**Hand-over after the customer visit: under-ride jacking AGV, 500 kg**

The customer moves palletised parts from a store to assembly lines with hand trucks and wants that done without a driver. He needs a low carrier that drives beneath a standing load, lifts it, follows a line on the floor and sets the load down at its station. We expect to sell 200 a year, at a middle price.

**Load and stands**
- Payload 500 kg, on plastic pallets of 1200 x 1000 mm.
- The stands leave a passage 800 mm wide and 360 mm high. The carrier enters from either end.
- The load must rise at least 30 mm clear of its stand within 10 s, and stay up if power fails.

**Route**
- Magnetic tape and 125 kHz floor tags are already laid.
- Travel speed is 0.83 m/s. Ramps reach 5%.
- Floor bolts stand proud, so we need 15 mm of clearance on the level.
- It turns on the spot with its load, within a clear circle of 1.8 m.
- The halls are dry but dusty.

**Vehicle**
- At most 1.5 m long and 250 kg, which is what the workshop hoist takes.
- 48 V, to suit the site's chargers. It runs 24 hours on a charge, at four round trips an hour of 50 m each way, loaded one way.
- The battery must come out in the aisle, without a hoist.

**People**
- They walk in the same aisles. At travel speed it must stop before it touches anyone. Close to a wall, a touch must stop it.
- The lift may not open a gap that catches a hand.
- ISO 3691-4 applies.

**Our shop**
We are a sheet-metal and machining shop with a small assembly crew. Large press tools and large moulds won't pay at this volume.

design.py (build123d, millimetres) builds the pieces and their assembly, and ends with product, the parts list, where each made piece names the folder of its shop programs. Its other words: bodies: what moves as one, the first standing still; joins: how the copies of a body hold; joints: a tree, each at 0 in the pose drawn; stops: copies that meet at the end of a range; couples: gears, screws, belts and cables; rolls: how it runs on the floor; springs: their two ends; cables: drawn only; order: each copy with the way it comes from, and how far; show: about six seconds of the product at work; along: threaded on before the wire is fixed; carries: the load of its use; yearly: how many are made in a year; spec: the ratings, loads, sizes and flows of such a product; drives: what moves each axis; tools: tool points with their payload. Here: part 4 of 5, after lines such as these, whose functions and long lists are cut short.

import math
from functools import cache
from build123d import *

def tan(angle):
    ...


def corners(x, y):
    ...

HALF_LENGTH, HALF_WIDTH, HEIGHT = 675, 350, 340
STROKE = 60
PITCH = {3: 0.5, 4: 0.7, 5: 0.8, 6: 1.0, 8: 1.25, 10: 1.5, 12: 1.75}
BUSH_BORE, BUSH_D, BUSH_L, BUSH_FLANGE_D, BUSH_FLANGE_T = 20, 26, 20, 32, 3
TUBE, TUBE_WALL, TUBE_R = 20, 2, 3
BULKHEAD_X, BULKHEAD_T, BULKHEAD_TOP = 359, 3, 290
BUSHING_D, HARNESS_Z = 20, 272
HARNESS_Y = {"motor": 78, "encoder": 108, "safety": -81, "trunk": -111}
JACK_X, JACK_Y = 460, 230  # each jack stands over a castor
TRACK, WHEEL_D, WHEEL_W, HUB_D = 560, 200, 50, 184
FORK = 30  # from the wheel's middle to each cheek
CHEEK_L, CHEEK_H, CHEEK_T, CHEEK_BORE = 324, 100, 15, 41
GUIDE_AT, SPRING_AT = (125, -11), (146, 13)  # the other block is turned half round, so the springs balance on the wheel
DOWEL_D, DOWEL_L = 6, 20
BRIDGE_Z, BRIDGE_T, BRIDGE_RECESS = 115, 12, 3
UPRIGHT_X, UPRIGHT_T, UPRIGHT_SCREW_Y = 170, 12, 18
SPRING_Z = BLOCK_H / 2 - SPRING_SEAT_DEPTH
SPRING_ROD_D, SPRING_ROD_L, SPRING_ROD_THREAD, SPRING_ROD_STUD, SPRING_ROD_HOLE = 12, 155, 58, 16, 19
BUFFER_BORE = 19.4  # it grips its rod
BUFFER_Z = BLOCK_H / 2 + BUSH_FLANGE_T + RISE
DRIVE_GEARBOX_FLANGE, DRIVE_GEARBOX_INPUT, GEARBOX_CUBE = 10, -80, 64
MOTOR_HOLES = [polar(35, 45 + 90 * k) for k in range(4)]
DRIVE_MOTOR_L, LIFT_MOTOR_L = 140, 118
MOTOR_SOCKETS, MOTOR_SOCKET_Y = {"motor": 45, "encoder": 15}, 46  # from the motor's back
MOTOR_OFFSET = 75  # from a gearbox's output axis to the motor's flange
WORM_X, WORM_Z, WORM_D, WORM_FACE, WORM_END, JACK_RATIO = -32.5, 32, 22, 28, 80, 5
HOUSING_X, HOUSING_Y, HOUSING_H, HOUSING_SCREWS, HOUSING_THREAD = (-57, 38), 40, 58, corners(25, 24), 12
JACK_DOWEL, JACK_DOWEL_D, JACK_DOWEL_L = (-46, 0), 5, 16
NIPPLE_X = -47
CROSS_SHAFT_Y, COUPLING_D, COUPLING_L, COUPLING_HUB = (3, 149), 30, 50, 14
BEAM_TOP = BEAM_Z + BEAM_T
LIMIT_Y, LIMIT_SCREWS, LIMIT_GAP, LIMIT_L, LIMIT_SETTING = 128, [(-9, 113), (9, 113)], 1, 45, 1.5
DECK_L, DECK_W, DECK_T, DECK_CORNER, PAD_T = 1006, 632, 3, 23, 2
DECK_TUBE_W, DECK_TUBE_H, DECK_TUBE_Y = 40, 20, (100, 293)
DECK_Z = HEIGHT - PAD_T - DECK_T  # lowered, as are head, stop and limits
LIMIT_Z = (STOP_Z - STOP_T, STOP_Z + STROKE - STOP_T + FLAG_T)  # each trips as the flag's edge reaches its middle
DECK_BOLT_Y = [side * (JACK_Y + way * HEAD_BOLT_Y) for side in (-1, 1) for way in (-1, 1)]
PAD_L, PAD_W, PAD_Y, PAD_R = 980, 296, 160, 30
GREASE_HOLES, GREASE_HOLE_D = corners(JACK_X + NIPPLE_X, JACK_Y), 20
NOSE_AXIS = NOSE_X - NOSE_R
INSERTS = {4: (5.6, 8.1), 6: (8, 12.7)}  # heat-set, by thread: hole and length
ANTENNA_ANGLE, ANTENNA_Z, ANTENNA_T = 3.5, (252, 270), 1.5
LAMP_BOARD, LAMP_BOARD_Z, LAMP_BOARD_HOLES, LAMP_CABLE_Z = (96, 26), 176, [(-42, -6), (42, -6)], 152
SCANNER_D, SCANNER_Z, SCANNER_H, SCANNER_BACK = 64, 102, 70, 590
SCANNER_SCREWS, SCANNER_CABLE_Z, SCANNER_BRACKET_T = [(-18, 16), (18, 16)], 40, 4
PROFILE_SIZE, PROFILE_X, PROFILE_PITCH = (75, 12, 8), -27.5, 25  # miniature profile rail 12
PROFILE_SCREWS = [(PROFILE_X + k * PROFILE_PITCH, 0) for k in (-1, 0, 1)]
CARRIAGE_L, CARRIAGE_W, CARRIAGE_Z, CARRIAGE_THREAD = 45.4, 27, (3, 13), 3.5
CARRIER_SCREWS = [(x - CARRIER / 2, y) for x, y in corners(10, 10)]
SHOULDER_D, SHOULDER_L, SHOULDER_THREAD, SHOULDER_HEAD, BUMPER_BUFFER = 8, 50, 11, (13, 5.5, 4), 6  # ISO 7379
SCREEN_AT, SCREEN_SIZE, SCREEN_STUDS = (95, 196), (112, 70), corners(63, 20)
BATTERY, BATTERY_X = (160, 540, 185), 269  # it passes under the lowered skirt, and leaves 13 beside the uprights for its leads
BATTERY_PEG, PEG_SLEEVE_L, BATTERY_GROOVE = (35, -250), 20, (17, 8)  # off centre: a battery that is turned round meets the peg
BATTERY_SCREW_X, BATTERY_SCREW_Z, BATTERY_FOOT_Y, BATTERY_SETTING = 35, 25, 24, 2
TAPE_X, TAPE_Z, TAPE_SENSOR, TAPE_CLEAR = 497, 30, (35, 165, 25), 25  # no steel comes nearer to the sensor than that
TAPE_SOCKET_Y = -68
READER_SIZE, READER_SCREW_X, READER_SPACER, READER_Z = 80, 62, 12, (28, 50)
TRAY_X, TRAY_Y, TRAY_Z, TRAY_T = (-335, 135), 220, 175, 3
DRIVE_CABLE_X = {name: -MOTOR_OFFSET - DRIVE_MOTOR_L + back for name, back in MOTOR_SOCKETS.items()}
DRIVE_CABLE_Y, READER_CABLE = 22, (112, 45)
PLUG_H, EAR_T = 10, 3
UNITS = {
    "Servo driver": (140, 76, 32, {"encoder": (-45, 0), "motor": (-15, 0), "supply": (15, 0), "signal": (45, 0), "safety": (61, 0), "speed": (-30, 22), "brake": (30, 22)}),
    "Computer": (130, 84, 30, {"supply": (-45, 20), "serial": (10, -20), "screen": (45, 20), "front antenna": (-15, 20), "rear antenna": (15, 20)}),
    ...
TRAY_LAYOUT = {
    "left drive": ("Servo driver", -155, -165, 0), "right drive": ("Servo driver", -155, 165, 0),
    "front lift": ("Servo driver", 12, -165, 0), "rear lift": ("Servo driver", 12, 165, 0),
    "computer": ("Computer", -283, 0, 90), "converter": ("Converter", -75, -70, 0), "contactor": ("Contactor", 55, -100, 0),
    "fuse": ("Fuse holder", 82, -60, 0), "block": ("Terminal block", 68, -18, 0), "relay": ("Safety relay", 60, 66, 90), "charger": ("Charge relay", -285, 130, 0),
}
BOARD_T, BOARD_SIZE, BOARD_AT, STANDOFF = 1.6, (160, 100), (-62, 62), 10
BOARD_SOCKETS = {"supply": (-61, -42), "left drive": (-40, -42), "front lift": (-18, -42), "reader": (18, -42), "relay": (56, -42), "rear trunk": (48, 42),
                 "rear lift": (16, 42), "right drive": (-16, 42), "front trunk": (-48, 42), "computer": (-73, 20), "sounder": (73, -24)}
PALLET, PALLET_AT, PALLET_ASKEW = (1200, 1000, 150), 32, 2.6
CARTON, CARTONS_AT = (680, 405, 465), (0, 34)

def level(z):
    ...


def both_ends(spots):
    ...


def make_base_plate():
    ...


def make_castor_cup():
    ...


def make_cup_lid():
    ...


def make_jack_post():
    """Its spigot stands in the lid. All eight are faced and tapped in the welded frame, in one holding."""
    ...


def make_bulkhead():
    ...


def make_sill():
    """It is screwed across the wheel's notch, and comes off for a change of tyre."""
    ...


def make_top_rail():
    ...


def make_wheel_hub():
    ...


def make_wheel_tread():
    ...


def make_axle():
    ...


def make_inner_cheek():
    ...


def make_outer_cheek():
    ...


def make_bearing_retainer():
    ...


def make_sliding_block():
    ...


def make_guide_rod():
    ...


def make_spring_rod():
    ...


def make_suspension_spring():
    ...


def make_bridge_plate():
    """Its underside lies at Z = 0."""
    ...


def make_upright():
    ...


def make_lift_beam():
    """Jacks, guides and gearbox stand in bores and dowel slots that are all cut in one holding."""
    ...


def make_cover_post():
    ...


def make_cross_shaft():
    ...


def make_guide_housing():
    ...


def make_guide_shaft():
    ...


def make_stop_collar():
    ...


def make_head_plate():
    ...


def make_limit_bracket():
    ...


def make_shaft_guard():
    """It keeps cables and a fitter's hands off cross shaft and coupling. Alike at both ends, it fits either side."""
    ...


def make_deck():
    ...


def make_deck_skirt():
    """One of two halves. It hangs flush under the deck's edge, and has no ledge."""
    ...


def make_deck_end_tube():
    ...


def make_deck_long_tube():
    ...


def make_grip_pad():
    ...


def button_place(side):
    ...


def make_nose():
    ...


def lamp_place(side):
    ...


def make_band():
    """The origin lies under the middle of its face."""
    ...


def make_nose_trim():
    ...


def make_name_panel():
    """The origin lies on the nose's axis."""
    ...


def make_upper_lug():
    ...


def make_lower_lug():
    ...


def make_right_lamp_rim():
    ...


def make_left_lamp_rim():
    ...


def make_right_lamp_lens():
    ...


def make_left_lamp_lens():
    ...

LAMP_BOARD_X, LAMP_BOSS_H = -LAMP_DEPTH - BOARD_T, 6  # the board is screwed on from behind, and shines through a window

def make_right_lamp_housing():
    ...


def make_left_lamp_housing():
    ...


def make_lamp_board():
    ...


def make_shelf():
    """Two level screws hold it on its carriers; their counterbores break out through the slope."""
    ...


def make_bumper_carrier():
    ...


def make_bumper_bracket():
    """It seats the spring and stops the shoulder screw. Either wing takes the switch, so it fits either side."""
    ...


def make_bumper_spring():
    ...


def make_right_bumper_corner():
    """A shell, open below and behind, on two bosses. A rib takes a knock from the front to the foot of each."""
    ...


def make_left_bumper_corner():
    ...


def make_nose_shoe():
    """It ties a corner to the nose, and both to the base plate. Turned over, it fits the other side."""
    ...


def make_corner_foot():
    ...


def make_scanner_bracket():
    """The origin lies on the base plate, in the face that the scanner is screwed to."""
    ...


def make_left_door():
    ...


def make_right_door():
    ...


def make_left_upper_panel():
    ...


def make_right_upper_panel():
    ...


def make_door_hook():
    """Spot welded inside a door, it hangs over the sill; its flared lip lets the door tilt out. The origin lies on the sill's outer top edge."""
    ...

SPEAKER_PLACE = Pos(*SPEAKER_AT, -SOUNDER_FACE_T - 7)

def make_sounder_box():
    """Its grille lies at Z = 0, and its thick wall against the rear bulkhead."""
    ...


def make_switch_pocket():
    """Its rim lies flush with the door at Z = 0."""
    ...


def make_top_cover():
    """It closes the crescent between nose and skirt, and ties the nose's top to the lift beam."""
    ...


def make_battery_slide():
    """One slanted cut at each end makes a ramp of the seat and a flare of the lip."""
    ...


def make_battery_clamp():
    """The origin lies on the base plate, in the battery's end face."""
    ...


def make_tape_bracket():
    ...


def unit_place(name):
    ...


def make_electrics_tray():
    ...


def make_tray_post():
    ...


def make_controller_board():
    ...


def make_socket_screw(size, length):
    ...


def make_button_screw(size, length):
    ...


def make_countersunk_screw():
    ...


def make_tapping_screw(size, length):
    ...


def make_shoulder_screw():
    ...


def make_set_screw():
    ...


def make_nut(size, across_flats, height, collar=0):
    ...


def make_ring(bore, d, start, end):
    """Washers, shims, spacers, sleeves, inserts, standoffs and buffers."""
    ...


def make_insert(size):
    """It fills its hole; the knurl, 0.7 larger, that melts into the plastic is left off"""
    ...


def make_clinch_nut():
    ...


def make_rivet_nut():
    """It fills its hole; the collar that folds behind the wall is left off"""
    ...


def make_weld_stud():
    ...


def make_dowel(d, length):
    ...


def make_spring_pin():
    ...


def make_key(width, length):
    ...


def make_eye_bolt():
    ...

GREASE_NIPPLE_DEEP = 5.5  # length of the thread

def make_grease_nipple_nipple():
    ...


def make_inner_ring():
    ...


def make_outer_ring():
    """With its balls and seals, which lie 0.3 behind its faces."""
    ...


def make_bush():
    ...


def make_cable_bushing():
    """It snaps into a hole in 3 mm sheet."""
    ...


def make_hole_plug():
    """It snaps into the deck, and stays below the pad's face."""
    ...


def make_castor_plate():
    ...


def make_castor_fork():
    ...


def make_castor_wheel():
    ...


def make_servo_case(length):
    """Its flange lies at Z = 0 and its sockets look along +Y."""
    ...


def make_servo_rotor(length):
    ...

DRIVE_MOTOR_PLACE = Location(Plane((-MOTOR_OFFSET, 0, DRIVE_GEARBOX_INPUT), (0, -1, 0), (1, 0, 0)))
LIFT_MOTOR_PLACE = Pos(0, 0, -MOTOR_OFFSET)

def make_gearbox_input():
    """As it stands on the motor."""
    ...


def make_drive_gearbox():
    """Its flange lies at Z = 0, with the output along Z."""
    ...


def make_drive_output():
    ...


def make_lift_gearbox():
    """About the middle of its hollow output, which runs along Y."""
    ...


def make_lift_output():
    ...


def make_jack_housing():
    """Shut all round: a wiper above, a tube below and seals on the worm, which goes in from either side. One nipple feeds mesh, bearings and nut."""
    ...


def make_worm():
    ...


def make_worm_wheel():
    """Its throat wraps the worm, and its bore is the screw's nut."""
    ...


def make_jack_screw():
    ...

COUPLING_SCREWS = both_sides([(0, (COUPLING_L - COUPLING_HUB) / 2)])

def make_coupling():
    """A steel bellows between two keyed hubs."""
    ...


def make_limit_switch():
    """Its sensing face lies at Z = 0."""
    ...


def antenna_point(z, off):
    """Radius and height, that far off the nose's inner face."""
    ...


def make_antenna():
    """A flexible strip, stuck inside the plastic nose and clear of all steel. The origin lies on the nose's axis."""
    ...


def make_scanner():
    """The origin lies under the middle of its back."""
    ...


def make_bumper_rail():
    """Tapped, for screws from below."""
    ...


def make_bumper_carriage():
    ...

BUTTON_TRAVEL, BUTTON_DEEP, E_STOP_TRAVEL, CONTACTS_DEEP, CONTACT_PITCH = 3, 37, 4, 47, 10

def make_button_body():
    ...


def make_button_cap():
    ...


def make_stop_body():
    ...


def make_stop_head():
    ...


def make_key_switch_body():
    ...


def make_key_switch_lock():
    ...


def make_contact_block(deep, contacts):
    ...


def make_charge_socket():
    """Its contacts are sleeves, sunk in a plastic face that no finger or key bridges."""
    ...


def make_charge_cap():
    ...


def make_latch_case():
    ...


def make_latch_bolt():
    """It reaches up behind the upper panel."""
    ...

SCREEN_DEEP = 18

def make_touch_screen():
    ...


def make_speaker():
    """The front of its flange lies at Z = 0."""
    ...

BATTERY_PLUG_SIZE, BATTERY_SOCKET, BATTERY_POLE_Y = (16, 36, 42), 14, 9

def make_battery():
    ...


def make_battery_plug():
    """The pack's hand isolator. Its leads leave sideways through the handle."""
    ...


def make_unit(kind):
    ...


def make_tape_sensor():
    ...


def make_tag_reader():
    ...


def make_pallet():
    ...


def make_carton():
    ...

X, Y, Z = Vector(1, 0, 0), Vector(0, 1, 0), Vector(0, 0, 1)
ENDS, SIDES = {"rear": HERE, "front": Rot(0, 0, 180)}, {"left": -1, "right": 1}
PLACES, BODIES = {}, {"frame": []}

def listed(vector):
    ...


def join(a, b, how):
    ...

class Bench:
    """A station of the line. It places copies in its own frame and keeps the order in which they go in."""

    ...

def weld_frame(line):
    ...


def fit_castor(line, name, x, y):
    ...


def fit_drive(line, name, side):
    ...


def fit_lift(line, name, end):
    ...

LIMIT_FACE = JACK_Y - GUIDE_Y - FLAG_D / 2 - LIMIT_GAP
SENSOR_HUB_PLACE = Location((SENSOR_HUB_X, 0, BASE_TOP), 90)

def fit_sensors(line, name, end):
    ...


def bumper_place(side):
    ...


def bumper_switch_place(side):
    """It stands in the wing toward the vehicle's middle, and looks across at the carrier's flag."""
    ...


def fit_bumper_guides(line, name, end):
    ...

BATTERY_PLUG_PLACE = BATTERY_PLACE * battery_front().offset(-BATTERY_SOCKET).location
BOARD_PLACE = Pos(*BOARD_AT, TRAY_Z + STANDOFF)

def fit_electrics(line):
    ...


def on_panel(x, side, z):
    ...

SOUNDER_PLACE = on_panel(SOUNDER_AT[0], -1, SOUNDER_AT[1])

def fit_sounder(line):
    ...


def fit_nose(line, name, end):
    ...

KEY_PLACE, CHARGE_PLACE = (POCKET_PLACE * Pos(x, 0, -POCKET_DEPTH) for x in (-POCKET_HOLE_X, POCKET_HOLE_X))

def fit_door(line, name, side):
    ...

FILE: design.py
def fit_platform(line):
    bench = line.aside("platform", Pos(0, 0, DECK_Z + STROKE), "lift")
    deck = bench.put("Deck")
    ends = bench.step([bench.copy("Deck end tube", Location((x, 0, -DECK_TUBE_H / 2), 90)) for x in (-JACK_X, JACK_X)], -Z)
    tubes = bench.step([bench.copy("Deck long tube", Pos(0, side * y, -DECK_TUBE_H / 2)) for side in SIDES.values() for y in DECK_TUBE_Y], -Z)
    for tube in ends + tubes:
        for other in [deck] + ends * (tube in tubes):
            join(tube, other, "weld")
    skirts = [bench.put("Deck skirt", end, -Z) for end in ENDS.values()]
    for a, b in (skirts, *((skirt, deck) for skirt in skirts)):
        join(a, b, "weld")
    bench.fasten("Hole plug", level(DECK_T), GREASE_HOLES, 20, deck, "snap")  # over the jacks' nipples
    pads = bench.step([bench.copy("Grip pad", end * Pos(0, PAD_Y, DECK_T)) for end in ENDS.values()])
    for pad in pads:
        join(pad, deck, "glue")
    line.fit(bench)
    line.body = "lift"
    line.fasten("Screw M8x12", level(DECK_Z + STROKE - DECK_TUBE_H + TUBE_WALL), both_ends([(JACK_X, y) for y in DECK_BOLT_Y]))
    cargo = Location((PALLET_AT, 0, HEIGHT + STROKE), PALLET_ASKEW)
    pallet = line.put("Pallet", cargo)
    for pad in pads:
        join(pallet, pad, "rests")
    for side in SIDES.values():
        join(line.put("Carton", cargo * Pos(CARTONS_AT[0], CARTONS_AT[1] + side * (CARTON[1] / 2 + 1), PALLET[2])), pallet, "rests")


def build_vehicle():
    line = Bench("vehicle")
    line.joint("lift", "slide", "frame", (0, 0, HEIGHT), Z, range=[-STROKE, 0])
    weld_frame(line)
    for end_name, end in (("rear", 1), ("front", -1)):
        for side_name, side in SIDES.items():
            fit_castor(line, f"{end_name} {side_name} castor", end * JACK_X, side * JACK_Y)
    for name, side in SIDES.items():
        fit_drive(line, name, side)
    for name, end in ENDS.items():
        fit_sensors(line, name, end)
        fit_bumper_guides(line, name, end)
        fit_lift(line, name, end)
    fit_electrics(line)
    for name, end in ENDS.items():
        fit_nose(line, name, end)
    for name, side in SIDES.items():
        fit_door(line, name, side)
    fit_sounder(line)
    fit_platform(line)
    return line.steps


ORDER = build_vehicle()


# Harness
# Each cable is tied to tray, bulkhead or beam every 150 and beside its plugs; the ties are left off

CABLES = []
BEND = 3.4  # diameters
RED, BLACK, POWER, SIGNAL, ENCODER, SAFETY = (f"{colour} rubber" for colour in ("red", "black", "orange", "grey", "green", "yellow"))


def cable(d, finish, way, body="frame"):
    """Along a line of points, with rounded corners. Its first end and corner ride on that body."""
    way = [Vector(point) for point in way]
    legs = [(b - a).normalized() for a, b in zip(way, way[1:])]
    through = [(way[0], legs[0])]
    for corner, before, after in zip(way[1:], legs, legs[1:]):
        short = BEND * d * tan(before.get_angle(after) / 2)
        through += [(corner - before * short, before), (corner + after * short, after)]
    through.append((way[-1], legs[-1]))
    CABLES.append({"d": d, "finish": finish, "through": [[body if k < 2 else "frame", listed(point), listed(leg)] for k, (point, leg) in enumerate(through)]})


def at(place, *point):
    return (place * Pos(*point)).position


def socket(unit, name):
    if unit == "board":
        return at(BOARD_PLACE, *BOARD_SOCKETS[name], BOARD_T)
    kind, place = ("Sensor hub", SENSOR_HUB_PLACE) if unit == "hub" else (TRAY_LAYOUT[unit][0], unit_place(unit))
    return at(place, *UNITS[kind][3][name], UNITS[kind][2] + PLUG_H)


def down_to(point, z):
    return [(point.X, point.Y, z), point]


def up_from(point, z):
    return down_to(point, z)[::-1]


# Links on the tray: diameter, sheath, from, to, height
LINKS = [
    (6, RED, ("fuse", "out"), ("block", "fused"), 238),
    (6, RED, ("block", "feed"), ("contactor", "in"), 262),
    (6, RED, ("contactor", "out"), ("block", "switched"), 262),
    (6, POWER, ("block", "left drive"), ("left drive", "supply"), 294),
    (6, POWER, ("block", "right drive"), ("right drive", "supply"), 242),
    (6, POWER, ("block", "front lift"), ("front lift", "supply"), 266),
    (6, POWER, ("block", "rear lift"), ("rear lift", "supply"), 304),
    (6, POWER, ("block", "charge"), ("charger", "out"), 262),
    (5, POWER, ("block", "converter"), ("converter", "in"), 238),
    (4, BLACK, ("converter", "relay"), ("relay", "supply"), 256),
    (4, BLACK, ("converter", "brakes"), ("relay", "brakes"), 294),
    (4, BLACK, ("converter", "board"), ("board", "supply"), 236),
    (4, BLACK, ("converter", "computer"), ("computer", "supply"), 236),
    (4, BLACK, ("relay", "coil"), ("contactor", "coil"), 286),
    (4, SAFETY, ("relay", "left drive"), ("left drive", "safety"), 282),
    (4, SAFETY, ("relay", "right drive"), ("right drive", "safety"), 268),
    (4, SAFETY, ("relay", "front lift"), ("front lift", "safety"), 306),
    (4, SAFETY, ("relay", "rear lift"), ("rear lift", "safety"), 296),
    (4, SAFETY, ("relay", "left drive brake"), ("left drive", "brake"), 256),
    (4, SAFETY, ("relay", "right drive brake"), ("right drive", "brake"), 298),
    (4, SAFETY, ("relay", "front lift brake"), ("front lift", "brake"), 282),
    (4, SAFETY, ("relay", "rear lift brake"), ("rear lift", "brake"), 286),
    (5, ENCODER, ("left drive", "speed"), ("relay", "left drive speed"), 256),
    (5, ENCODER, ("right drive", "speed"), ("relay", "right drive speed"), 288),
    (4, SAFETY, ("relay", "charge"), ("charger", "pilot"), 282),
    (4, SIGNAL, ("relay", "board"), ("board", "relay"), 282),
    (4, SIGNAL, ("computer", "serial"), ("board", "computer"), 234),
    (4, SIGNAL, ("left drive", "signal"), ("board", "left drive"), 242),
    (4, SIGNAL, ("right drive", "signal"), ("board", "right drive"), 236),
    (4, SIGNAL, ("front lift", "signal"), ("board", "front lift"), 306),
    (4, SIGNAL, ("rear lift", "signal"), ("board", "rear lift"), 236),
]
OUTGOING = {"motor": 246, "encoder": 246, "reader": 288, "screen": 306, "charge": 296, "key": 296, "release": 302, "plus": 254, "minus": 262}  # heights
SLACK_Z = 62
SERVICE_LOOP_X, SERVICE_LOOP_Y, SERVICE_LOOP_Z = {"button": 525, "lamp": 566, "antenna": 578}, (130, 102), (118, 240)
MOTOR_CABLES = {"motor": (7, POWER), "encoder": (5, ENCODER)}


def wire_tray():
    for d, finish, a, b, z in LINKS:
        cable(d, finish, up_from(socket(*a), z) + down_to(socket(*b), z))
    # The battery's leads pass between it and the upright; pulled out, the plug hangs on them beside the battery's way
    x = (UPRIGHT_X + UPRIGHT_T / 2 + BATTERY_X - BATTERY[0] / 2) / 2
    for name, way, finish, to in (("plus", 1, RED, ("fuse", "in")), ("minus", -1, BLACK, ("block", "minus"))):
        pole, z = at(BATTERY_PLUG_PLACE, 0, way * BATTERY_POLE_Y, BATTERY_PLUG_SIZE[2]), OUTGOING[name]
        bow, riser = pole - Y * 24, Vector(x, -TRAY_Y - way * BATTERY_POLE_Y, pole.Z)
        cable(6, finish, [pole, bow, (x, bow.Y, bow.Z), *up_from(riser, z), *down_to(socket(*to), z)])
    for name, side in SIDES.items():
        for kind, (d, finish) in MOTOR_CABLES.items():
            x, y = DRIVE_CABLE_X[kind], TRACK / 2 - FORK - CHEEK_T + DRIVE_GEARBOX_INPUT - MOTOR_SOCKET_Y
            loop = [(y, WHEEL_D / 2), (y - 27, WHEEL_D / 2), (y - 27, 44), (DRIVE_CABLE_Y, 44), (DRIVE_CABLE_Y, OUTGOING[kind])]  # slack for the springs' travel
            cable(d, finish, [(x, side * y, z) for y, z in loop] + down_to(socket(f"{name} drive", kind), OUTGOING[kind]), f"{name} suspension")
    z = OUTGOING["reader"]
    cable(4, SIGNAL, [*up_from(Vector(0, 0, READER_Z[1] + PLUG_H), 90), (*READER_CABLE, 90), (*READER_CABLE, z), *down_to(socket("board", "reader"), z)])


def wire_door():
    """Each cable has slack, so that the door comes off far enough to unplug it."""

    def hanging(name, start, aside, to):
        x, y, _ = start + aside
        return [*up_from(start, SLACK_Z), (x, y, SLACK_Z), (x, y, OUTGOING[name]), *down_to(socket(*to), OUTGOING[name])]

    for name, x, to in (("key", -5, ("converter", "key")), ("release", 5, ("relay", "key"))):
        cable(4, BLACK, hanging(name, at(KEY_PLACE, x, -19, 8 - CONTACTS_DEEP), X * -6 * x, to))
    back = at(CHARGE_PLACE, 0, 0, -30)
    cable(6, POWER, [back, *hanging("charge", back - Y * 22, Y * -22 + X * -38, ("charger", "in"))])
    edge, to, z = at(on_panel(SCREEN_AT[0], 1, SCREEN_AT[1]), -SCREEN_SIZE[0] / 2, 0, 5 - SCREEN_DEEP), socket("computer", "screen"), OUTGOING["screen"]
    past = Vector(UPRIGHT_X + 22, TRACK / 2 + 3, edge.Z)  # round the drive, and up inside the skirt
    cable(4, SIGNAL, [edge, (past.X, edge.Y, edge.Z), *up_from(past, z), (UPRIGHT_X, TRAY_Y, z), *down_to(to, z)])


def wire_end(name, end):
    riser, inside = BULKHEAD_X + 29, BULKHEAD_X - 40

    def local(d, finish, way):
        cable(d, finish, [at(end, point) for point in way])

    def from_nose(way, x, side, port, d=3):
        """It hangs in a loop at that X, so that the nose draws out 300 before it is unplugged."""
        (outer, inner), (low, high) = (side * y for y in SERVICE_LOOP_Y), SERVICE_LOOP_Z
        fall = [(x, outer, way[-1].Z), (x, outer, low), (x, inner, low), (x, inner, high)]
        local(d, BLACK, way + fall + down_to(socket("hub", port), high))

    def through_bulkhead(d, finish, way, y, z, to):
        cable(d, finish, [at(end, point) for point in (*way, (way[-1][0], y, z), (inside, y, z))] + down_to(to, z))

    for kind, (d, finish) in MOTOR_CABLES.items():
        x, y, z = JACK_X + WORM_X, HARNESS_Y[kind], BEAM_TOP + WORM_Z - MOTOR_OFFSET - LIFT_MOTOR_L + MOTOR_SOCKETS[kind]
        through_bulkhead(d, finish, [(x, MOTOR_SOCKET_Y, z), (x, y, z), (riser, y, z + 70)], y, HARNESS_Z + (4 if kind == "encoder" else -3), socket(f"{name} lift", kind))
    for port, d, finish, to in (("trunk", 7, SIGNAL, ("board", f"{name} trunk")), ("safety", 7, SAFETY, ("relay", name))):
        through_bulkhead(d, finish, [*up_from(socket("hub", port), 104), (riser, HARNESS_Y[port], 104)], HARNESS_Y[port], HARNESS_Z - 2.5, socket(*to))
    y, z = HARNESS_Y["trunk"], 185
    through_bulkhead(3, BLACK, [*up_from(socket("hub", "antenna trunk"), z), (JACK_X + 40, y, z), (riser + 8, y, z)], y, HARNESS_Z + 4, socket("computer", f"{name} antenna"))
    if name == "rear":
        tags, y, z = at(SOUNDER_PLACE * SPEAKER_PLACE, 0, -15, -13), HARNESS_Y["safety"], 205
        through_bulkhead(3, BLACK, [*up_from(tags, z), (BULKHEAD_X + 12, -JACK_Y - 50, z), (BULKHEAD_X + 12, y - 50, z), (riser + 10, y, z)], y, HARNESS_Z + 4, socket("board", "sounder"))

    local(4, SIGNAL, up_from(Vector(TAPE_X, TAPE_SOCKET_Y, TAPE_Z + TAPE_SENSOR[2] + PLUG_H), 90) + down_to(socket("hub", "tape"), 90))
    z = SCANNER_Z + SCANNER_CABLE_Z
    local(6, SIGNAL, [(SCANNER_BACK - 10, 0, z), *down_to(socket("hub", "scanner"), z)])
    feed = [Vector(NOSE_AXIS + point.X, 0, point.Y) for point in (antenna_point(sum(ANTENNA_Z) / 2, off) for off in (ANTENNA_T, 22))]
    from_nose(feed, SERVICE_LOOP_X["antenna"], -1, "antenna")
    for z, port in zip(LIMIT_Z, ("lower limit", "upper limit")):
        local(3, BLACK, [(JACK_X, LIMIT_FACE - LIMIT_L, z), (JACK_X, LIMIT_FACE - LIMIT_L - 18, z), *down_to(socket("hub", port), z)])
    for side_name, side in SIDES.items():
        lamp = [at(lamp_place(side), x, 0, z) for x, z in ((LAMP_BOARD_X + BOARD_T, LAMP_BOARD_Z - LAMP_BOARD[1] / 2), (LAMP_BOARD_X + BOARD_T, LAMP_CABLE_Z), (-38, LAMP_CABLE_Z))]
        from_nose(lamp, SERVICE_LOOP_X["lamp"], side, f"{side_name} lamp")
        tabs = [at(button_place(side), 0, 0, -BUTTON_DEEP - out) for out in (0, 14)]
        from_nose(tabs, SERVICE_LOOP_X["button"], side, f"{side_name} button", 4 if side > 0 else 3)  # the stop button has six cores
        tail = [at(bumper_place(side) * bumper_switch_place(side), 0, 0, -LIMIT_L - out) for out in (0, 12)]
        local(3, BLACK, [tail[0], *up_from(tail[1], 84), *down_to(socket("hub", f"{side_name} bumper"), 84)])


wire_tray()
wire_door()
for end_name, end_place in ENDS.items():
    wire_end(end_name, end_place)


def copies(piece, part):
    return [place * part for place in PLACES[piece]]


if __name__ == "__main__":
    assembly = Compound(children=[
        *copies("Base plate", make_base_plate()),  # Base plate
        *copies("Castor cup", make_castor_cup()),  # Castor cup
        *copies("Cup lid", make_cup_lid()),  # Cup lid
        *copies("Jack post", make_jack_post()),  # Jack post
        *copies("Bulkhead", make_bulkhead()),  # Bulkhead
        *copies("Sill", make_sill()),  # Sill
        *copies("Top rail", make_top_rail()),  # Top rail
        *copies("Wheel hub", make_wheel_hub()),  # Wheel hub
        *copies("Wheel tread", make_wheel_tread()),  # Wheel tread
        *copies("Axle", make_axle()),  # Axle
        *copies("Inner cheek", make_inner_cheek()),  # Inner cheek
        *copies("Outer cheek", make_outer_cheek()),  # Outer cheek
        *copies("Bearing retainer", make_bearing_retainer()),  # Bearing retainer
        *copies("Sliding block", make_sliding_block()),  # Sliding block
        *copies("Guide rod", make_guide_rod()),  # Guide rod
        *copies("Spring rod", make_spring_rod()),  # Spring rod
        *copies("Suspension spring", make_suspension_spring()),  # Suspension spring
        *copies("Bridge plate", make_bridge_plate()),  # Bridge plate
        *copies("Upright", make_upright()),  # Upright
        *copies("Lift beam", make_lift_beam()),  # Lift beam
        *copies("Cover post", make_cover_post()),  # Cover post
        *copies("Cross shaft", make_cross_shaft()),  # Cross shaft
        *copies("Guide housing", make_guide_housing()),  # Guide housing
        *copies("Guide shaft", make_guide_shaft()),  # Guide shaft
        *copies("Stop collar", make_stop_collar()),  # Stop collar
        *copies("Head plate", make_head_plate()),  # Head plate
        *copies("Limit bracket", make_limit_bracket()),  # Limit bracket
        *copies("Shaft guard", make_shaft_guard()),  # Shaft guard
        *copies("Deck", make_deck()),  # Deck
        *copies("Deck skirt", make_deck_skirt()),  # Deck skirt
        *copies("Deck end tube", make_deck_end_tube()),  # Deck end tube
        *copies("Deck long tube", make_deck_long_tube()),  # Deck long tube
        *copies("Grip pad", make_grip_pad()),  # Grip pad
        *copies("Nose", make_nose()),  # Nose
        *copies("Band", make_band()),  # Band
        *copies("Nose trim", make_nose_trim()),  # Nose trim
        *copies("Name panel", make_name_panel()),  # Name panel
        *copies("Upper lug", make_upper_lug()),  # Upper lug
        *copies("Lower lug", make_lower_lug()),  # Lower lug
        *copies("Left lamp rim", make_left_lamp_rim()),  # Left lamp rim
        *copies("Right lamp rim", make_right_lamp_rim()),  # Right lamp rim
        *copies("Left lamp lens", make_left_lamp_lens()),  # Left lamp lens
        *copies("Right lamp lens", make_right_lamp_lens()),  # Right lamp lens
        *copies("Left lamp housing", make_left_lamp_housing()),  # Left lamp housing
        *copies("Right lamp housing", make_right_lamp_housing()),  # Right lamp housing
        *copies("Lamp board", make_lamp_board()),  # Lamp board
        *copies("Shelf", make_shelf()),  # Shelf
        *copies("Bumper carrier", make_bumper_carrier()),  # Bumper carrier
        *copies("Bumper bracket", make_bumper_bracket()),  # Bumper bracket
        *copies("Bumper spring", make_bumper_spring()),  # Bumper spring
        *copies("Left bumper corner", make_left_bumper_corner()),  # Left bumper corner
        *copies("Right bumper corner", make_right_bumper_corner()),  # Right bumper corner
        *copies("Nose shoe", make_nose_shoe()),  # Nose shoe
        *copies("Corner foot", make_corner_foot()),  # Corner foot
        *copies("Scanner bracket", make_scanner_bracket()),  # Scanner bracket
        *copies("Left door", make_left_door()),  # Left door
        *copies("Right door", make_right_door()),  # Right door
        *copies("Left upper panel", make_left_upper_panel()),  # Left upper panel
        *copies("Right upper panel", make_right_upper_panel()),  # Right upper panel
        *copies("Door hook", make_door_hook()),  # Door hook
        *copies("Sounder box", make_sounder_box()),  # Sounder box
        *copies("Switch pocket", make_switch_pocket()),  # Switch pocket
        *copies("Top cover", make_top_cover()),  # Top cover
        *copies("Battery slide", make_battery_slide()),  # Battery slide
        *copies("Battery clamp", make_battery_clamp()),  # Battery clamp
        *copies("Tape bracket", make_tape_bracket()),  # Tape bracket
        *copies("Electrics tray", make_electrics_tray()),  # Electrics tray
        *copies("Tray post", make_tray_post()),  # Tray post
        *copies("Controller board", make_controller_board()),  # Controller board
        *copies("Screw M3x6", make_socket_screw(3, 6)),  # Screw M3x6
        *copies("Screw M3x16", make_socket_screw(3, 16)),  # Screw M3x16
        *copies("Screw M4x10", make_socket_screw(4, 10)),  # Screw M4x10
        *copies("Screw M4x20", make_socket_screw(4, 20)),  # Screw M4x20
        *copies("Screw M5x16", make_socket_screw(5, 16)),  # Screw M5x16
        *copies("Screw M6x10", make_socket_screw(6, 10)),  # Screw M6x10
        *copies("Screw M6x16", make_socket_screw(6, 16)),  # Screw M6x16
        *copies("Screw M6x20", make_socket_screw(6, 20)),  # Screw M6x20
        *copies("Screw M6x25", make_socket_screw(6, 25)),  # Screw M6x25
        *copies("Screw M8x12", make_socket_screw(8, 12)),  # Screw M8x12
        *copies("Screw M8x25", make_socket_screw(8, 25)),  # Screw M8x25
        *copies("Screw M8x30", make_socket_screw(8, 30)),  # Screw M8x30
        *copies("Screw M10x16", make_socket_screw(10, 16)),  # Screw M10x16
        *copies("Screw M10x25", make_socket_screw(10, 25)),  # Screw M10x25
        *copies("Button screw M4x10", make_button_screw(4, 10)),  # Button screw M4x10
        *copies("Button screw M4x12", make_button_screw(4, 12)),  # Button screw M4x12
        *copies("Button screw M5x8", make_button_screw(5, 8)),  # Button screw M5x8
        *copies("Button screw M6x16", make_button_screw(6, 16)),  # Button screw M6x16
        *copies("Button screw M8x20", make_button_screw(8, 20)),  # Button screw M8x20
        *copies("Button screw M10x20", make_button_screw(10, 20)),  # Button screw M10x20
        *copies("Countersunk screw M6x25", make_countersunk_screw()),  # Countersunk screw M6x25
        *copies("Tapping screw 2.9x6.5", make_tapping_screw(2.9, 6.5)),  # Tapping screw 2.9x6.5
        *copies("Tapping screw 2.9x9.5", make_tapping_screw(2.9, 9.5)),  # Tapping screw 2.9x9.5
        *copies("Tapping screw 4.2x13", make_tapping_screw(4.2, 13)),  # Tapping screw 4.2x13
        *copies("Tapping screw 4.8x19", make_tapping_screw(4.8, 19)),  # Tapping screw 4.8x19
        *copies("Set screw M5x6", make_set_screw()),  # Set screw M5x6
        *copies("Nut M4", make_nut(4, 7, 3.2)),  # Nut M4
        *copies("Lock nut M12", make_nut(12, 18, 10.8, 3.6)),  # Lock nut M12
        *copies("Switch nut M8", make_nut(8, 13, 4)),  # Switch nut M8
        *copies("Clinch nut M4", make_clinch_nut()),  # Clinch nut M4

        *copies("Standoff M3", make_ring(3, 4.2, 0, STANDOFF)),  # Standoff M3
        *copies("Insert M4", make_insert(4)),  # Insert M4
        *copies("Insert M6", make_insert(6)),  # Insert M6
        *copies("Dowel 5x16", make_dowel(JACK_DOWEL_D, JACK_DOWEL_L)),  # Dowel 5x16
        *copies("Dowel 6x20", make_dowel(DOWEL_D, DOWEL_L)),  # Dowel 6x20
        *copies("Bearing 6005 outer ring", make_outer_ring()),  # Bearing 6005 outer ring
        *copies("Bearing 6005 inner ring", make_inner_ring()),  # Bearing 6005 inner ring
        *copies("Weld stud M4", make_weld_stud()),  # Weld stud M4
        *copies("Rivet nut M4", make_rivet_nut()),  # Rivet nut M4
        *copies("End washer", make_ring(10.5, 30, 0, 2.5)),  # End washer
        *copies("Shoulder screw", make_shoulder_screw()),  # Shoulder screw
        *copies("Spring pin", make_spring_pin()),  # Spring pin
        *copies("Key 5x20", make_key(5, 20)),  # Key 5x20
        *copies("Key 6x28", make_key(6, 28)),  # Key 6x28
        *copies("Key 8x32", make_key(8, 32)),  # Key 8x32
        *copies("Eye bolt", make_eye_bolt()),  # Eye bolt
        *copies("Grease nipple", make_grease_nipple_nipple()),  # Grease nipple
        *copies("Bush", make_bush()),  # Bush
        *copies("Cable bushing", make_cable_bushing()),  # Cable bushing
        *copies("Hole plug", make_hole_plug()),  # Hole plug
        *copies("Buffer", make_ring(BUFFER_BORE, BUSH_FLANGE_D, 0, BRIDGE_Z - BUFFER_Z)),  # Buffer
        *copies("Bumper buffer", make_ring(SHOULDER_D + 0.2, 16, 0, BUMPER_BUFFER)),  # Bumper buffer
        *copies("Reader spacer", make_ring(4.3, 10, 0, READER_SPACER)),  # Reader spacer
        *copies("Peg sleeve", make_ring(8.4, 13, 0, PEG_SLEEVE_L)),  # Peg sleeve
        *copies("Castor plate", make_castor_plate()),  # Castor plate
        *copies("Castor fork", make_castor_fork()),  # Castor fork
        *copies("Castor wheel", make_castor_wheel()),  # Castor wheel
        *copies("Drive motor case", make_servo_case(DRIVE_MOTOR_L)),  # Drive motor case
        *copies("Drive motor rotor", make_servo_rotor(DRIVE_MOTOR_L)),  # Drive motor rotor
        *copies("Drive gearbox case", make_drive_gearbox()),  # Drive gearbox case
        *copies("Drive gearbox input", make_gearbox_input()),  # Drive gearbox input
        *copies("Drive gearbox output", make_drive_output()),  # Drive gearbox output
        *copies("Lift motor case", make_servo_case(LIFT_MOTOR_L)),  # Lift motor case
        *copies("Lift motor rotor", make_servo_rotor(LIFT_MOTOR_L)),  # Lift motor rotor
        *copies("Lift gearbox case", make_lift_gearbox()),  # Lift gearbox case
        *copies("Lift gearbox input", make_gearbox_input()),  # Lift gearbox input
        *copies("Lift gearbox output", make_lift_output()),  # Lift gearbox output
        *copies("Jack housing", make_jack_housing()),  # Jack housing
        *copies("Worm", make_worm()),  # Worm
        *copies("Worm wheel", make_worm_wheel()),  # Worm wheel
        *copies("Jack screw", make_jack_screw()),  # Jack screw
        *copies("Coupling", make_coupling()),  # Coupling
        *copies("Limit switch", make_limit_switch()),  # Limit switch
        *copies("Antenna", make_antenna()),  # Antenna
        *copies("Scanner", make_scanner()),  # Scanner
        *copies("Bumper rail", make_bumper_rail()),  # Bumper rail
        *copies("Bumper carriage", make_bumper_carriage()),  # Bumper carriage
        *copies("Bumper switch", make_limit_switch()),  # Bumper switch
        *copies("Button body", make_button_body()),  # Button body
        *copies("Button cap", make_button_cap()),  # Button cap
        *copies("Button nut", make_nut(22, 25, 3)),  # Button nut
        *copies("Stop button body", make_stop_body()),  # Stop button body
        *copies("Stop button head", make_stop_head()),  # Stop button head
        *copies("Stop button contacts", make_contact_block(BUTTON_DEEP, 3)),  # Stop button contacts
        *copies("Key switch body", make_key_switch_body()),  # Key switch body
        *copies("Key switch lock", make_key_switch_lock()),  # Key switch lock
        *copies("Key switch contacts", make_contact_block(CONTACTS_DEEP, 2)),  # Key switch contacts
        *copies("Charge socket", make_charge_socket()),  # Charge socket
        *copies("Charge cap", make_charge_cap()),  # Charge cap
        *copies("Panel nut M22", make_nut(22, 27, 5)),  # Panel nut M22
        *copies("Latch case", make_latch_case()),  # Latch case
        *copies("Latch bolt", make_latch_bolt()),  # Latch bolt
        *copies("Touch screen", make_touch_screen()),  # Touch screen
        *copies("Speaker", make_speaker()),  # Speaker
        *copies("Battery", make_battery()),  # Battery
        *copies("Battery plug", make_battery_plug()),  # Battery plug
        *copies("Servo driver", make_unit("Servo driver")),  # Servo driver
        *copies("Computer", make_unit("Computer")),  # Computer
        *copies("Converter", make_unit("Converter")),  # Converter
        *copies("Contactor", make_unit("Contactor")),  # Contactor
        *copies("Charge relay", make_unit("Charge relay")),  # Charge relay
        *copies("Fuse holder", make_unit("Fuse holder")),  # Fuse holder
        *copies("Terminal block", make_unit("Terminal block")),  # Terminal block
        *copies("Safety relay", make_unit("Safety relay")),  # Safety relay
        *copies("Sensor hub", make_unit("Sensor hub")),  # Sensor hub
        *copies("Tape sensor", make_tape_sensor()),  # Tape sensor
        *copies("Tag reader", make_tag_reader()),  # Tag reader
        *copies("Pallet", make_pallet()),  # Pallet
        *copies("Carton", make_carton()),  # Carton
    ])

S355, C45, SHAFT_STEEL, SHEET_STEEL = "structural steel S355", "steel C45", "hardened shaft steel", "steel DC01"
ALUMINIUM, SHEET_ALUMINIUM = "aluminium 6061-T6", "aluminium 5052-H32"
ORANGE, GREY, BLACK_PAINT, FRAME_PAINT = "#e2491c paint", "#a9a9a4 paint", "black paint", "#2a2b2e paint"
LENS = "#1c1e22 smoked clear"
CASTOR = "twin-wheel swivel castor, top plate 135 x 110, two crowned polyurethane wheels 100 x 32, 400 kg"
DRIVE_MOTOR = "servo motor 48 V 400 W, 3000 rpm, 1.27 N m, 60 flange, with 24 V 7 W spring brake and 17-bit safety encoder with sine and cosine tracks"
LIFT_MOTOR = "servo motor 48 V 200 W, 3000 rpm, 0.64 N m, 60 flange, with 24 V 7 W spring brake and battery-less multi-turn absolute encoder"
DRIVE_GEARBOX = "right-angle bevel and planetary gearbox 30:1, 20 hollow output, 120 N m, oil-sealed"
LIFT_GEARBOX = "right-angle hypoid gearbox 5:1, 15 hollow output, 20 N m, oil-sealed"
JACK = "worm gearbox screw jack 10 kN, 5:1, Tr20 x 4 lead screw, hardened ground worm, throated bronze wheel, sealed and greased, with wiper and tube"
COUPLING = "flexible bellows coupling 30 x 50, keyed bores 15, 10 N m, 0.2 offset"
BUMPER_RAIL = "profile rail and carriage miniature 12, long, 75 long, tapped from below, 3.72 kN"
PUSH_BUTTON = "panel push button 22 mm, momentary, raised, 5 A"
STOP_BUTTON = "latching emergency stop for a 22 hole, 27 mushroom head, twist to release, 2 NC and 1 NO, 24 V 3 A"
KEY_SWITCH = "key-operated main switch for a 22 hole, three positions, 60 V 3 A"
LATCH = "flush slam latch 48 x 38 with spring bolt and lock"


def made(folder, material, finish, **more):
    return {"folder": folder, "material": material, "finish": finish, **more}


def bought(name, material, finish, grams, **more):
    return {"bought": name, "material": material, "finish": finish, "grams": grams, **more}


def thread(male, d, start, length, pitch=None, way=Z):
    return {"male": male, "d": d, "pitch": pitch or PITCH[d], "from": listed(start), "to": listed(Vector(start) + way * length)}


def motor_threads(place):
    return [thread(False, 5, (place * Pos(spot)).position, 10, way=Plane(place).z_dir) for spot in MOTOR_HOLES]


BARREL = [thread(True, 22, (0, 0, 0), -13, 1.5)]
JACK_THREADS = [thread(False, 6, (NIPPLE_X, 0, HOUSING_H), -8), *(thread(False, 6, (*spot, 0), HOUSING_THREAD) for spot in HOUSING_SCREWS)]
PAYLOAD = 500

product = {
    "name": "Under-ride jacking AGV, 500 kg",
    "yearly": 200,
    "pieces": {
        "Base plate": made("base_plate", S355, FRAME_PAINT),
        "Castor cup": made("castor_cup", S355, FRAME_PAINT),
        "Cup lid": made("cup_lid", S355, FRAME_PAINT),
        "Jack post": made("jack_post", S355, FRAME_PAINT),
        "Bulkhead": made("bulkhead", S355, FRAME_PAINT),
        "Sill": made("sill", S355, FRAME_PAINT),
        "Top rail": made("top_rail", S355, FRAME_PAINT),
        "Wheel hub": made("wheel_hub", "cast iron", "cast iron"),
        "Wheel tread": made("wheel_tread", "TPU", "#b3362a plastic"),
        "Axle": made("axle", C45, "bright steel"),
        "Inner cheek": made("inner_cheek", ALUMINIUM, "aluminium"),
        "Outer cheek": made("outer_cheek", ALUMINIUM, "aluminium"),
        "Bearing retainer": made("bearing_retainer", SHEET_STEEL, "zinc steel"),
        "Sliding block": made("sliding_block", ALUMINIUM, "aluminium", threads=[thread(False, 10, (*SPRING_AT, SPRING_Z), -SPRING_ROD_HOLE)]),
        "Guide rod": made("guide_rod", SHAFT_STEEL, "ground steel"),
        "Spring rod": made("spring_rod", C45, "zinc steel", threads=[thread(True, 10, (0, 0, -3), 3 - SPRING_ROD_STUD), thread(True, 12, (0, 0, SPRING_ROD_L), -SPRING_ROD_THREAD)]),
        "Suspension spring": made("suspension_spring", "spring steel", "blackened steel"),
        "Bridge plate": made("bridge_plate", ALUMINIUM, "aluminium"),
        "Upright": made("upright", ALUMINIUM, "aluminium"),
        "Lift beam": made("lift_beam", S355, "zinc steel"),
        "Cover post": made("cover_post", ALUMINIUM, "aluminium"),
        "Cross shaft": made("cross_shaft", C45, "bright steel"),
        "Guide housing": made("guide_housing", ALUMINIUM, "aluminium"),
        "Guide shaft": made("guide_shaft", SHAFT_STEEL, "ground steel"),
        "Stop collar": made("stop_collar", C45, "zinc steel"),
        "Head plate": made("head_plate", S355, "zinc steel"),
        "Limit bracket": made("limit_bracket", SHEET_ALUMINIUM, "aluminium"),
        "Shaft guard": made("shaft_guard", SHEET_ALUMINIUM, "aluminium"),
        "Deck": made("deck", S355, BLACK_PAINT),
        "Deck skirt": made("deck_skirt", SHEET_STEEL, BLACK_PAINT),
        "Deck end tube": made("deck_end_tube", S355, BLACK_PAINT),
        "Deck long tube": made("deck_long_tube", S355, BLACK_PAINT),
        "Grip pad": made("grip_pad", "rubber NBR", "black rubber"),
        "Nose": made("nose", "ABS", ORANGE),
        "Band": made("band", "ABS", "black plastic"),
        "Nose trim": made("nose_trim", SHEET_ALUMINIUM, GREY),
        "Name panel": made("name_panel", "PA12", ORANGE),
        "Upper lug": made("upper_lug", "ABS", "black plastic"),
        "Lower lug": made("lower_lug", "ABS", "black plastic"),
        "Left lamp rim": made("left_lamp_rim", "PA12", GREY),
        "Right lamp rim": made("right_lamp_rim", "PA12", GREY),
        "Left lamp lens": made("left_lamp_lens", "PC", LENS),
        "Right lamp lens": made("right_lamp_lens", "PC", LENS),
        "Left lamp housing": made("left_lamp_housing", "ABS", "black plastic"),
        "Right lamp housing": made("right_lamp_housing", "ABS", "black plastic"),
        "Lamp board": made("lamp_board", "FR4", "black plastic"),
        "Shelf": made("shelf", "aluminium A356", "#d9d4c0 paint"),
        "Bumper carrier": made("bumper_carrier", S355, "zinc steel"),
        "Bumper bracket": made("bumper_bracket", SHEET_STEEL, "zinc steel"),
        "Bumper spring": made("bumper_spring", "spring steel", "blackened steel"),
        "Left bumper corner": made("left_bumper_corner", "ABS", "black plastic"),
        "Right bumper corner": made("right_bumper_corner", "ABS", "black plastic"),
        "Nose shoe": made("nose_shoe", SHEET_STEEL, "zinc steel"),
        "Corner foot": made("corner_foot", SHEET_STEEL, ORANGE),
        "Scanner bracket": made("scanner_bracket", SHEET_ALUMINIUM, "aluminium"),
        "Left door": made("left_door", SHEET_STEEL, ORANGE),
        "Right door": made("right_door", SHEET_STEEL, ORANGE),
        "Left upper panel": made("left_upper_panel", SHEET_STEEL, ORANGE),
        "Right upper panel": made("right_upper_panel", SHEET_STEEL, ORANGE),
        "Door hook": made("door_hook", SHEET_STEEL, ORANGE),
        "Sounder box": made("sounder_box", "PA12", "#2c2c2a paint"),
        "Switch pocket": made("switch_pocket", "ABS", "black plastic"),
        "Top cover": made("top_cover", SHEET_STEEL, BLACK_PAINT),
        "Battery slide": made("battery_slide", "acetal (POM)", "white plastic"),
        "Battery clamp": made("battery_clamp", SHEET_STEEL, "zinc steel"),
        "Tape bracket": made("tape_bracket", SHEET_ALUMINIUM, "aluminium"),
        "Electrics tray": made("electrics_tray", SHEET_ALUMINIUM, "aluminium"),
        "Tray post": made("tray_post", ALUMINIUM, "aluminium"),
        "Controller board": made("controller_board", "FR4", "green plastic"),
        "Screw M3x6": {"bought": "ISO4762 M3x6"},
        "Screw M3x16": {"bought": "ISO4762 M3x16"},
        "Screw M4x10": {"bought": "ISO4762 M4x10"},
        "Screw M4x20": {"bought": "ISO4762 M4x20"},
        "Screw M5x16": {"bought": "ISO4762 M5x16"},
        "Screw M6x10": {"bought": "ISO4762 M6x10"},
        "Screw M6x16": {"bought": "ISO4762 M6x16"},
        "Screw M6x20": {"bought": "ISO4762 M6x20"},
        "Screw M6x25": {"bought": "ISO4762 M6x25"},
        "Screw M8x12": {"bought": "ISO4762 M8x12"},
        "Screw M8x25": {"bought": "ISO4762 M8x25"},
        "Screw M8x30": {"bought": "ISO4762 M8x30"},
        "Screw M10x16": {"bought": "ISO4762 M10x16"},
        "Screw M10x25": {"bought": "ISO4762 M10x25"},
        "Button screw M4x10": {"bought": "ISO7380 M4x10"},
        "Button screw M4x12": {"bought": "ISO7380 M4x12"},
        "Button screw M5x8": {"bought": "ISO7380 M5x8"},
        "Button screw M6x16": {"bought": "ISO7380 M6x16"},
        "Button screw M8x20": {"bought": "ISO7380 M8x20"},
        "Button screw M10x20": {"bought": "ISO7380 M10x20"},
        "Countersunk screw M6x25": {"bought": "ISO10642 M6x25"},
        "Tapping screw 2.9x6.5": {"bought": "TAPPING 2.9x6.5"},
        "Tapping screw 2.9x9.5": {"bought": "TAPPING 2.9x9.5"},
        "Tapping screw 4.2x13": {"bought": "TAPPING 4.2x13"},
        "Tapping screw 4.8x19": {"bought": "TAPPING 4.8x19"},
        "Set screw M5x6": {"bought": "ISO4026 M5x6"},
        "Nut M4": {"bought": "ISO4032 M4"},
        "Lock nut M12": {"bought": "ISO7040 M12"},
        "Switch nut M8": {"bought": "ISO4035 M8x1"},
        "Clinch nut M4": {"bought": "CLINCH M4"},
        "Standoff M3": {"bought": "STANDOFF M3x10"},
        "Insert M4": bought("heat-set insert M4 x 8.1, knurl 6.3, for a 5.6 hole", "brass", "brass", 1, threads=[thread(False, 4, (0, 0, 0), -INSERTS[4][1])]),
        "Insert M6": bought("heat-set insert M6 x 12.7, knurl 8.7, for an 8 hole", "brass", "brass", 3, threads=[thread(False, 6, (0, 0, 0), -INSERTS[6][1])]),
        "Dowel 5x16": {"bought": "ISO2338 5x16"},
        "Dowel 6x20": {"bought": "ISO2338 6x20"},
        "Bearing 6005 outer ring": {"bought": "BEARING 6005"},
        "Bearing 6005 inner ring": {"bought": "BEARING 6005"},
        "Weld stud M4": bought("weld stud M4 x 10, ISO 13918 PT, steel 4.8, copper plated", "mild steel S235", "copper plated steel", 0.9, threads=[thread(True, 4, (0, 0, 2), 8)]),
        "Rivet nut M4": bought("blind rivet nut M4, flat head, sheet 0.5-3, steel", "zinc steel", "zinc steel", 1.4, threads=[thread(False, 4, (0, 0, -5.5), -4.5)]),
        "End washer": bought("large washer ISO7093 M10, 30 x 2.5, zinc steel", "mild steel", "zinc steel", 12),
        "Shoulder screw": bought("shoulder screw 8 x 50, M6, ISO 7379, 12.9", "alloy steel", "blackened steel", 27, threads=[thread(True, 6, (0, 0, -SHOULDER_L), -SHOULDER_THREAD)]),
        "Spring pin": bought("slotted spring pin ISO 8752 4 x 36, heavy duty, 11.24 kN", "spring steel", "blackened steel", 2.2),
        "Key 5x20": bought("parallel key DIN6885 A 5 x 5 x 20, steel C45", "steel C45", "bright steel", 3.7),
        "Key 6x28": bought("parallel key DIN6885 A 6 x 6 x 28, steel C45", "steel C45", "bright steel", 7.5),
        "Key 8x32": bought("parallel key DIN6885 A 8 x 7 x 32, steel C45", "steel C45", "bright steel", 13.3),
        "Eye bolt": bought("eye bolt DIN580 M10, 230 kg, steel C15E, zinc-plated", "forged steel C15E", "zinc steel", 93, threads=[thread(True, 10, (0, 0, 0), -17)]),
        "Grease nipple": bought("grease nipple M6, DIN 71412 A, straight", "zinc steel", "zinc steel", 3.1, threads=[thread(True, 6, (0, 0, 0), -GREASE_NIPPLE_DEEP)]),
        "Bush": bought("flanged sintered bush 20 x 26 x 20, flange 32 x 3", "sintered bronze", "bronze", 34),
        "Cable bushing": bought("nylon snap bushing for a 20 hole in 3 sheet, bore 17", "PA6", "black plastic", 1, flexible=True),
        "Hole plug": bought("hole plug 20 mm, flat head 24, panel 0.8 to 3.2", "PA6", "black plastic", 1.5, flexible=True),
        "Buffer": bought("polyurethane buffer sleeve 32 x 55 for a 20 rod, 90 Shore A", "TPU", "yellow plastic", 33),
        "Bumper buffer": bought("polyurethane buffer washer 16 x 8.2 x 6, 90 Shore A", "TPU", "yellow plastic", 1),
        "Reader spacer": bought("nylon spacer sleeve 10 x 4.3 x 12", "PA6", "white plastic", 0.9),
        "Peg sleeve": bought("steel spacer sleeve 13 x 8.4 x 20", "mild steel", "zinc steel", 12),
        "Castor plate": bought(CASTOR, "mild steel", "zinc steel", 750),
        "Castor fork": bought(CASTOR, "mild steel", "zinc steel", 700),
        "Castor wheel": bought(CASTOR, "polyurethane on aluminium", "#b3362a plastic", 380),
        "Drive motor case": bought(DRIVE_MOTOR, "aluminium", "black paint", 1380),
        "Drive motor rotor": bought(DRIVE_MOTOR, "steel", "bright steel", 420),
        "Drive gearbox case": bought(DRIVE_GEARBOX, "aluminium and steel", "silver paint", 2600, threads=motor_threads(DRIVE_MOTOR_PLACE)),
        "Drive gearbox input": bought(DRIVE_GEARBOX, "steel", "bright steel", 150),
        "Drive gearbox output": bought(DRIVE_GEARBOX, "steel", "bright steel", 650),
        "Lift motor case": bought(LIFT_MOTOR, "aluminium", "black paint", 1050),
        "Lift motor rotor": bought(LIFT_MOTOR, "steel", "bright steel", 300),
        "Lift gearbox case": bought(LIFT_GEARBOX, "aluminium and steel", "silver paint", 1150, threads=motor_threads(LIFT_MOTOR_PLACE)),
        "Lift gearbox input": bought(LIFT_GEARBOX, "steel", "bright steel", 150),
        "Lift gearbox output": bought(LIFT_GEARBOX, "steel", "bright steel", 270),
        "Jack housing": bought(JACK, "cast iron", "dark grey paint", 1900, threads=JACK_THREADS),
        "Worm": bought(JACK, "hardened steel", "ground steel", 200),
        "Worm wheel": bought(JACK, "phosphor bronze", "bronze", 260),
        "Jack screw": bought(JACK, "steel C45", "bright steel", 240),
        "Coupling": bought(COUPLING, "aluminium and stainless steel", "aluminium", 60, threads=[thread(False, 5, (-COUPLING_D / 2, 0, z), 7.5, way=X) for _, z in COUPLING_SCREWS]),
        "Limit switch": bought("inductive proximity switch M8 x 45, 2 mm, PNP, 24 V 10 mA", "brass", "nickel", 20, threads=[thread(True, 8, (0, 0, 0), -LIMIT_L, 1)]),
        "Antenna": bought("adhesive flexible WLAN strip antenna 100 x 20, with its lead and SMA plug", "PET", "black plastic", 5),
        "Scanner": bought("safety-related laser scanner, 4 m, three field sets switched by two pairs of inputs, two self-testing stop outputs, and a PNP signal output each for the stop field and the warning field, 24 V 3 W", "PC", "black plastic", 260, threads=[thread(False, 4, (0, y, z), 9, way=X) for y, z in SCANNER_SCREWS]),
        "Bumper rail": bought(BUMPER_RAIL, "bearing steel", "ground steel", 49, threads=[thread(False, 4, (*spot, 0), PROFILE_SIZE[2]) for spot in PROFILE_SCREWS]),
        "Bumper carriage": bought(BUMPER_RAIL, "bearing steel", "ground steel", 54, threads=[thread(False, 3, (*spot, CARRIAGE_Z[1]), -CARRIAGE_THREAD) for spot in CARRIER_SCREWS]),
        "Bumper switch": bought("inductive safety proximity switch M8 x 45, 2 mm, PL d, two self-testing outputs that are on while it sees its target, 24 V 20 mA", "brass", "nickel", 20, threads=[thread(True, 8, (0, 0, 0), -LIMIT_L, 1)]),
        "Button body": bought(PUSH_BUTTON, "stainless steel 304", "stainless steel", 29, threads=[thread(True, 22, (0, 0, 0), -16, 1)]),
        "Button cap": bought(PUSH_BUTTON, "stainless steel 304", "stainless steel", 5),
        "Button nut": bought("hexagon panel nut M22 x 1", "brass", "nickel", 5, threads=[thread(False, 22, (0, 0, 0), 3, 1)]),
        "Stop button body": bought(STOP_BUTTON, "PA6", "yellow plastic", 9, threads=[thread(True, 22, (0, 0, 0), -13, 1)]),
        "Stop button head": bought(STOP_BUTTON, "PA6", "red plastic", 5),
        "Stop button contacts": bought(STOP_BUTTON, "PA6", "grey plastic", 22),
        "Key switch body": bought(KEY_SWITCH, "PA6", "black plastic", 12, threads=BARREL),
        "Key switch lock": bought(KEY_SWITCH, "zinc", "chrome", 24),
        "Key switch contacts": bought(KEY_SWITCH, "PA6", "grey plastic", 28),
        "Charge socket": bought("keyed touch-proof charging socket for a 22 mm hole, 2 poles and pilot, 60 V 15 A", "PA6", "black plastic", 25, threads=BARREL),
        "Charge cap": bought("rubber cap for the charging socket", "rubber", "black rubber", 4),
        "Panel nut M22": bought("panel nut M22 x 1.5", "PA6", "grey plastic", 3, threads=[thread(False, 22, (0, 0, 0), 5, 1.5)]),
        "Latch case": bought(LATCH, "zinc", "#cfcfc8 paint", 110),
        "Latch bolt": bought(LATCH, "zinc", "#cfcfc8 paint", 22),
        "Touch screen": bought("touch screen 4.3 inch, panel mount, 24 V 2 W", "ABS and glass", "black plastic", 190),
        "Speaker": bought("voice speaker, 40 square, 8 ohm 3 W", "zinc steel", "black paint", 44),
        "Battery": bought("lithium iron phosphate battery 48 V 60 Ah, with cell management, protection and thermistors", "steel case", "#24456e paint", 30000, threads=[thread(False, 6, (x, y, BATTERY_SCREW_Z), -math.copysign(16, y), way=Y) for x, y in corners(BATTERY_SCREW_X, BATTERY[1] / 2)]),
        "Battery plug": bought("keyed battery plug with pull handle, 2 poles, 50 A", "PC", "blue plastic", 65),
        "Servo driver": bought("servo driver 48 V, 15 A, 45 A peak, CAN, with 24 V logic supply, two-channel safe torque off, encoder pass-through, and an isolated brake switch with a supply plug and release input of its own", "aluminium", "blue paint", 420),
        "Computer": bought("fanless Android computer with WLAN, 24 V 8 W", "aluminium", "dark grey paint", 450),
        "Converter": bought("DC converter 48 V to 24 V, 150 W, with remote on and four fused outputs", "aluminium", "aluminium", 380),
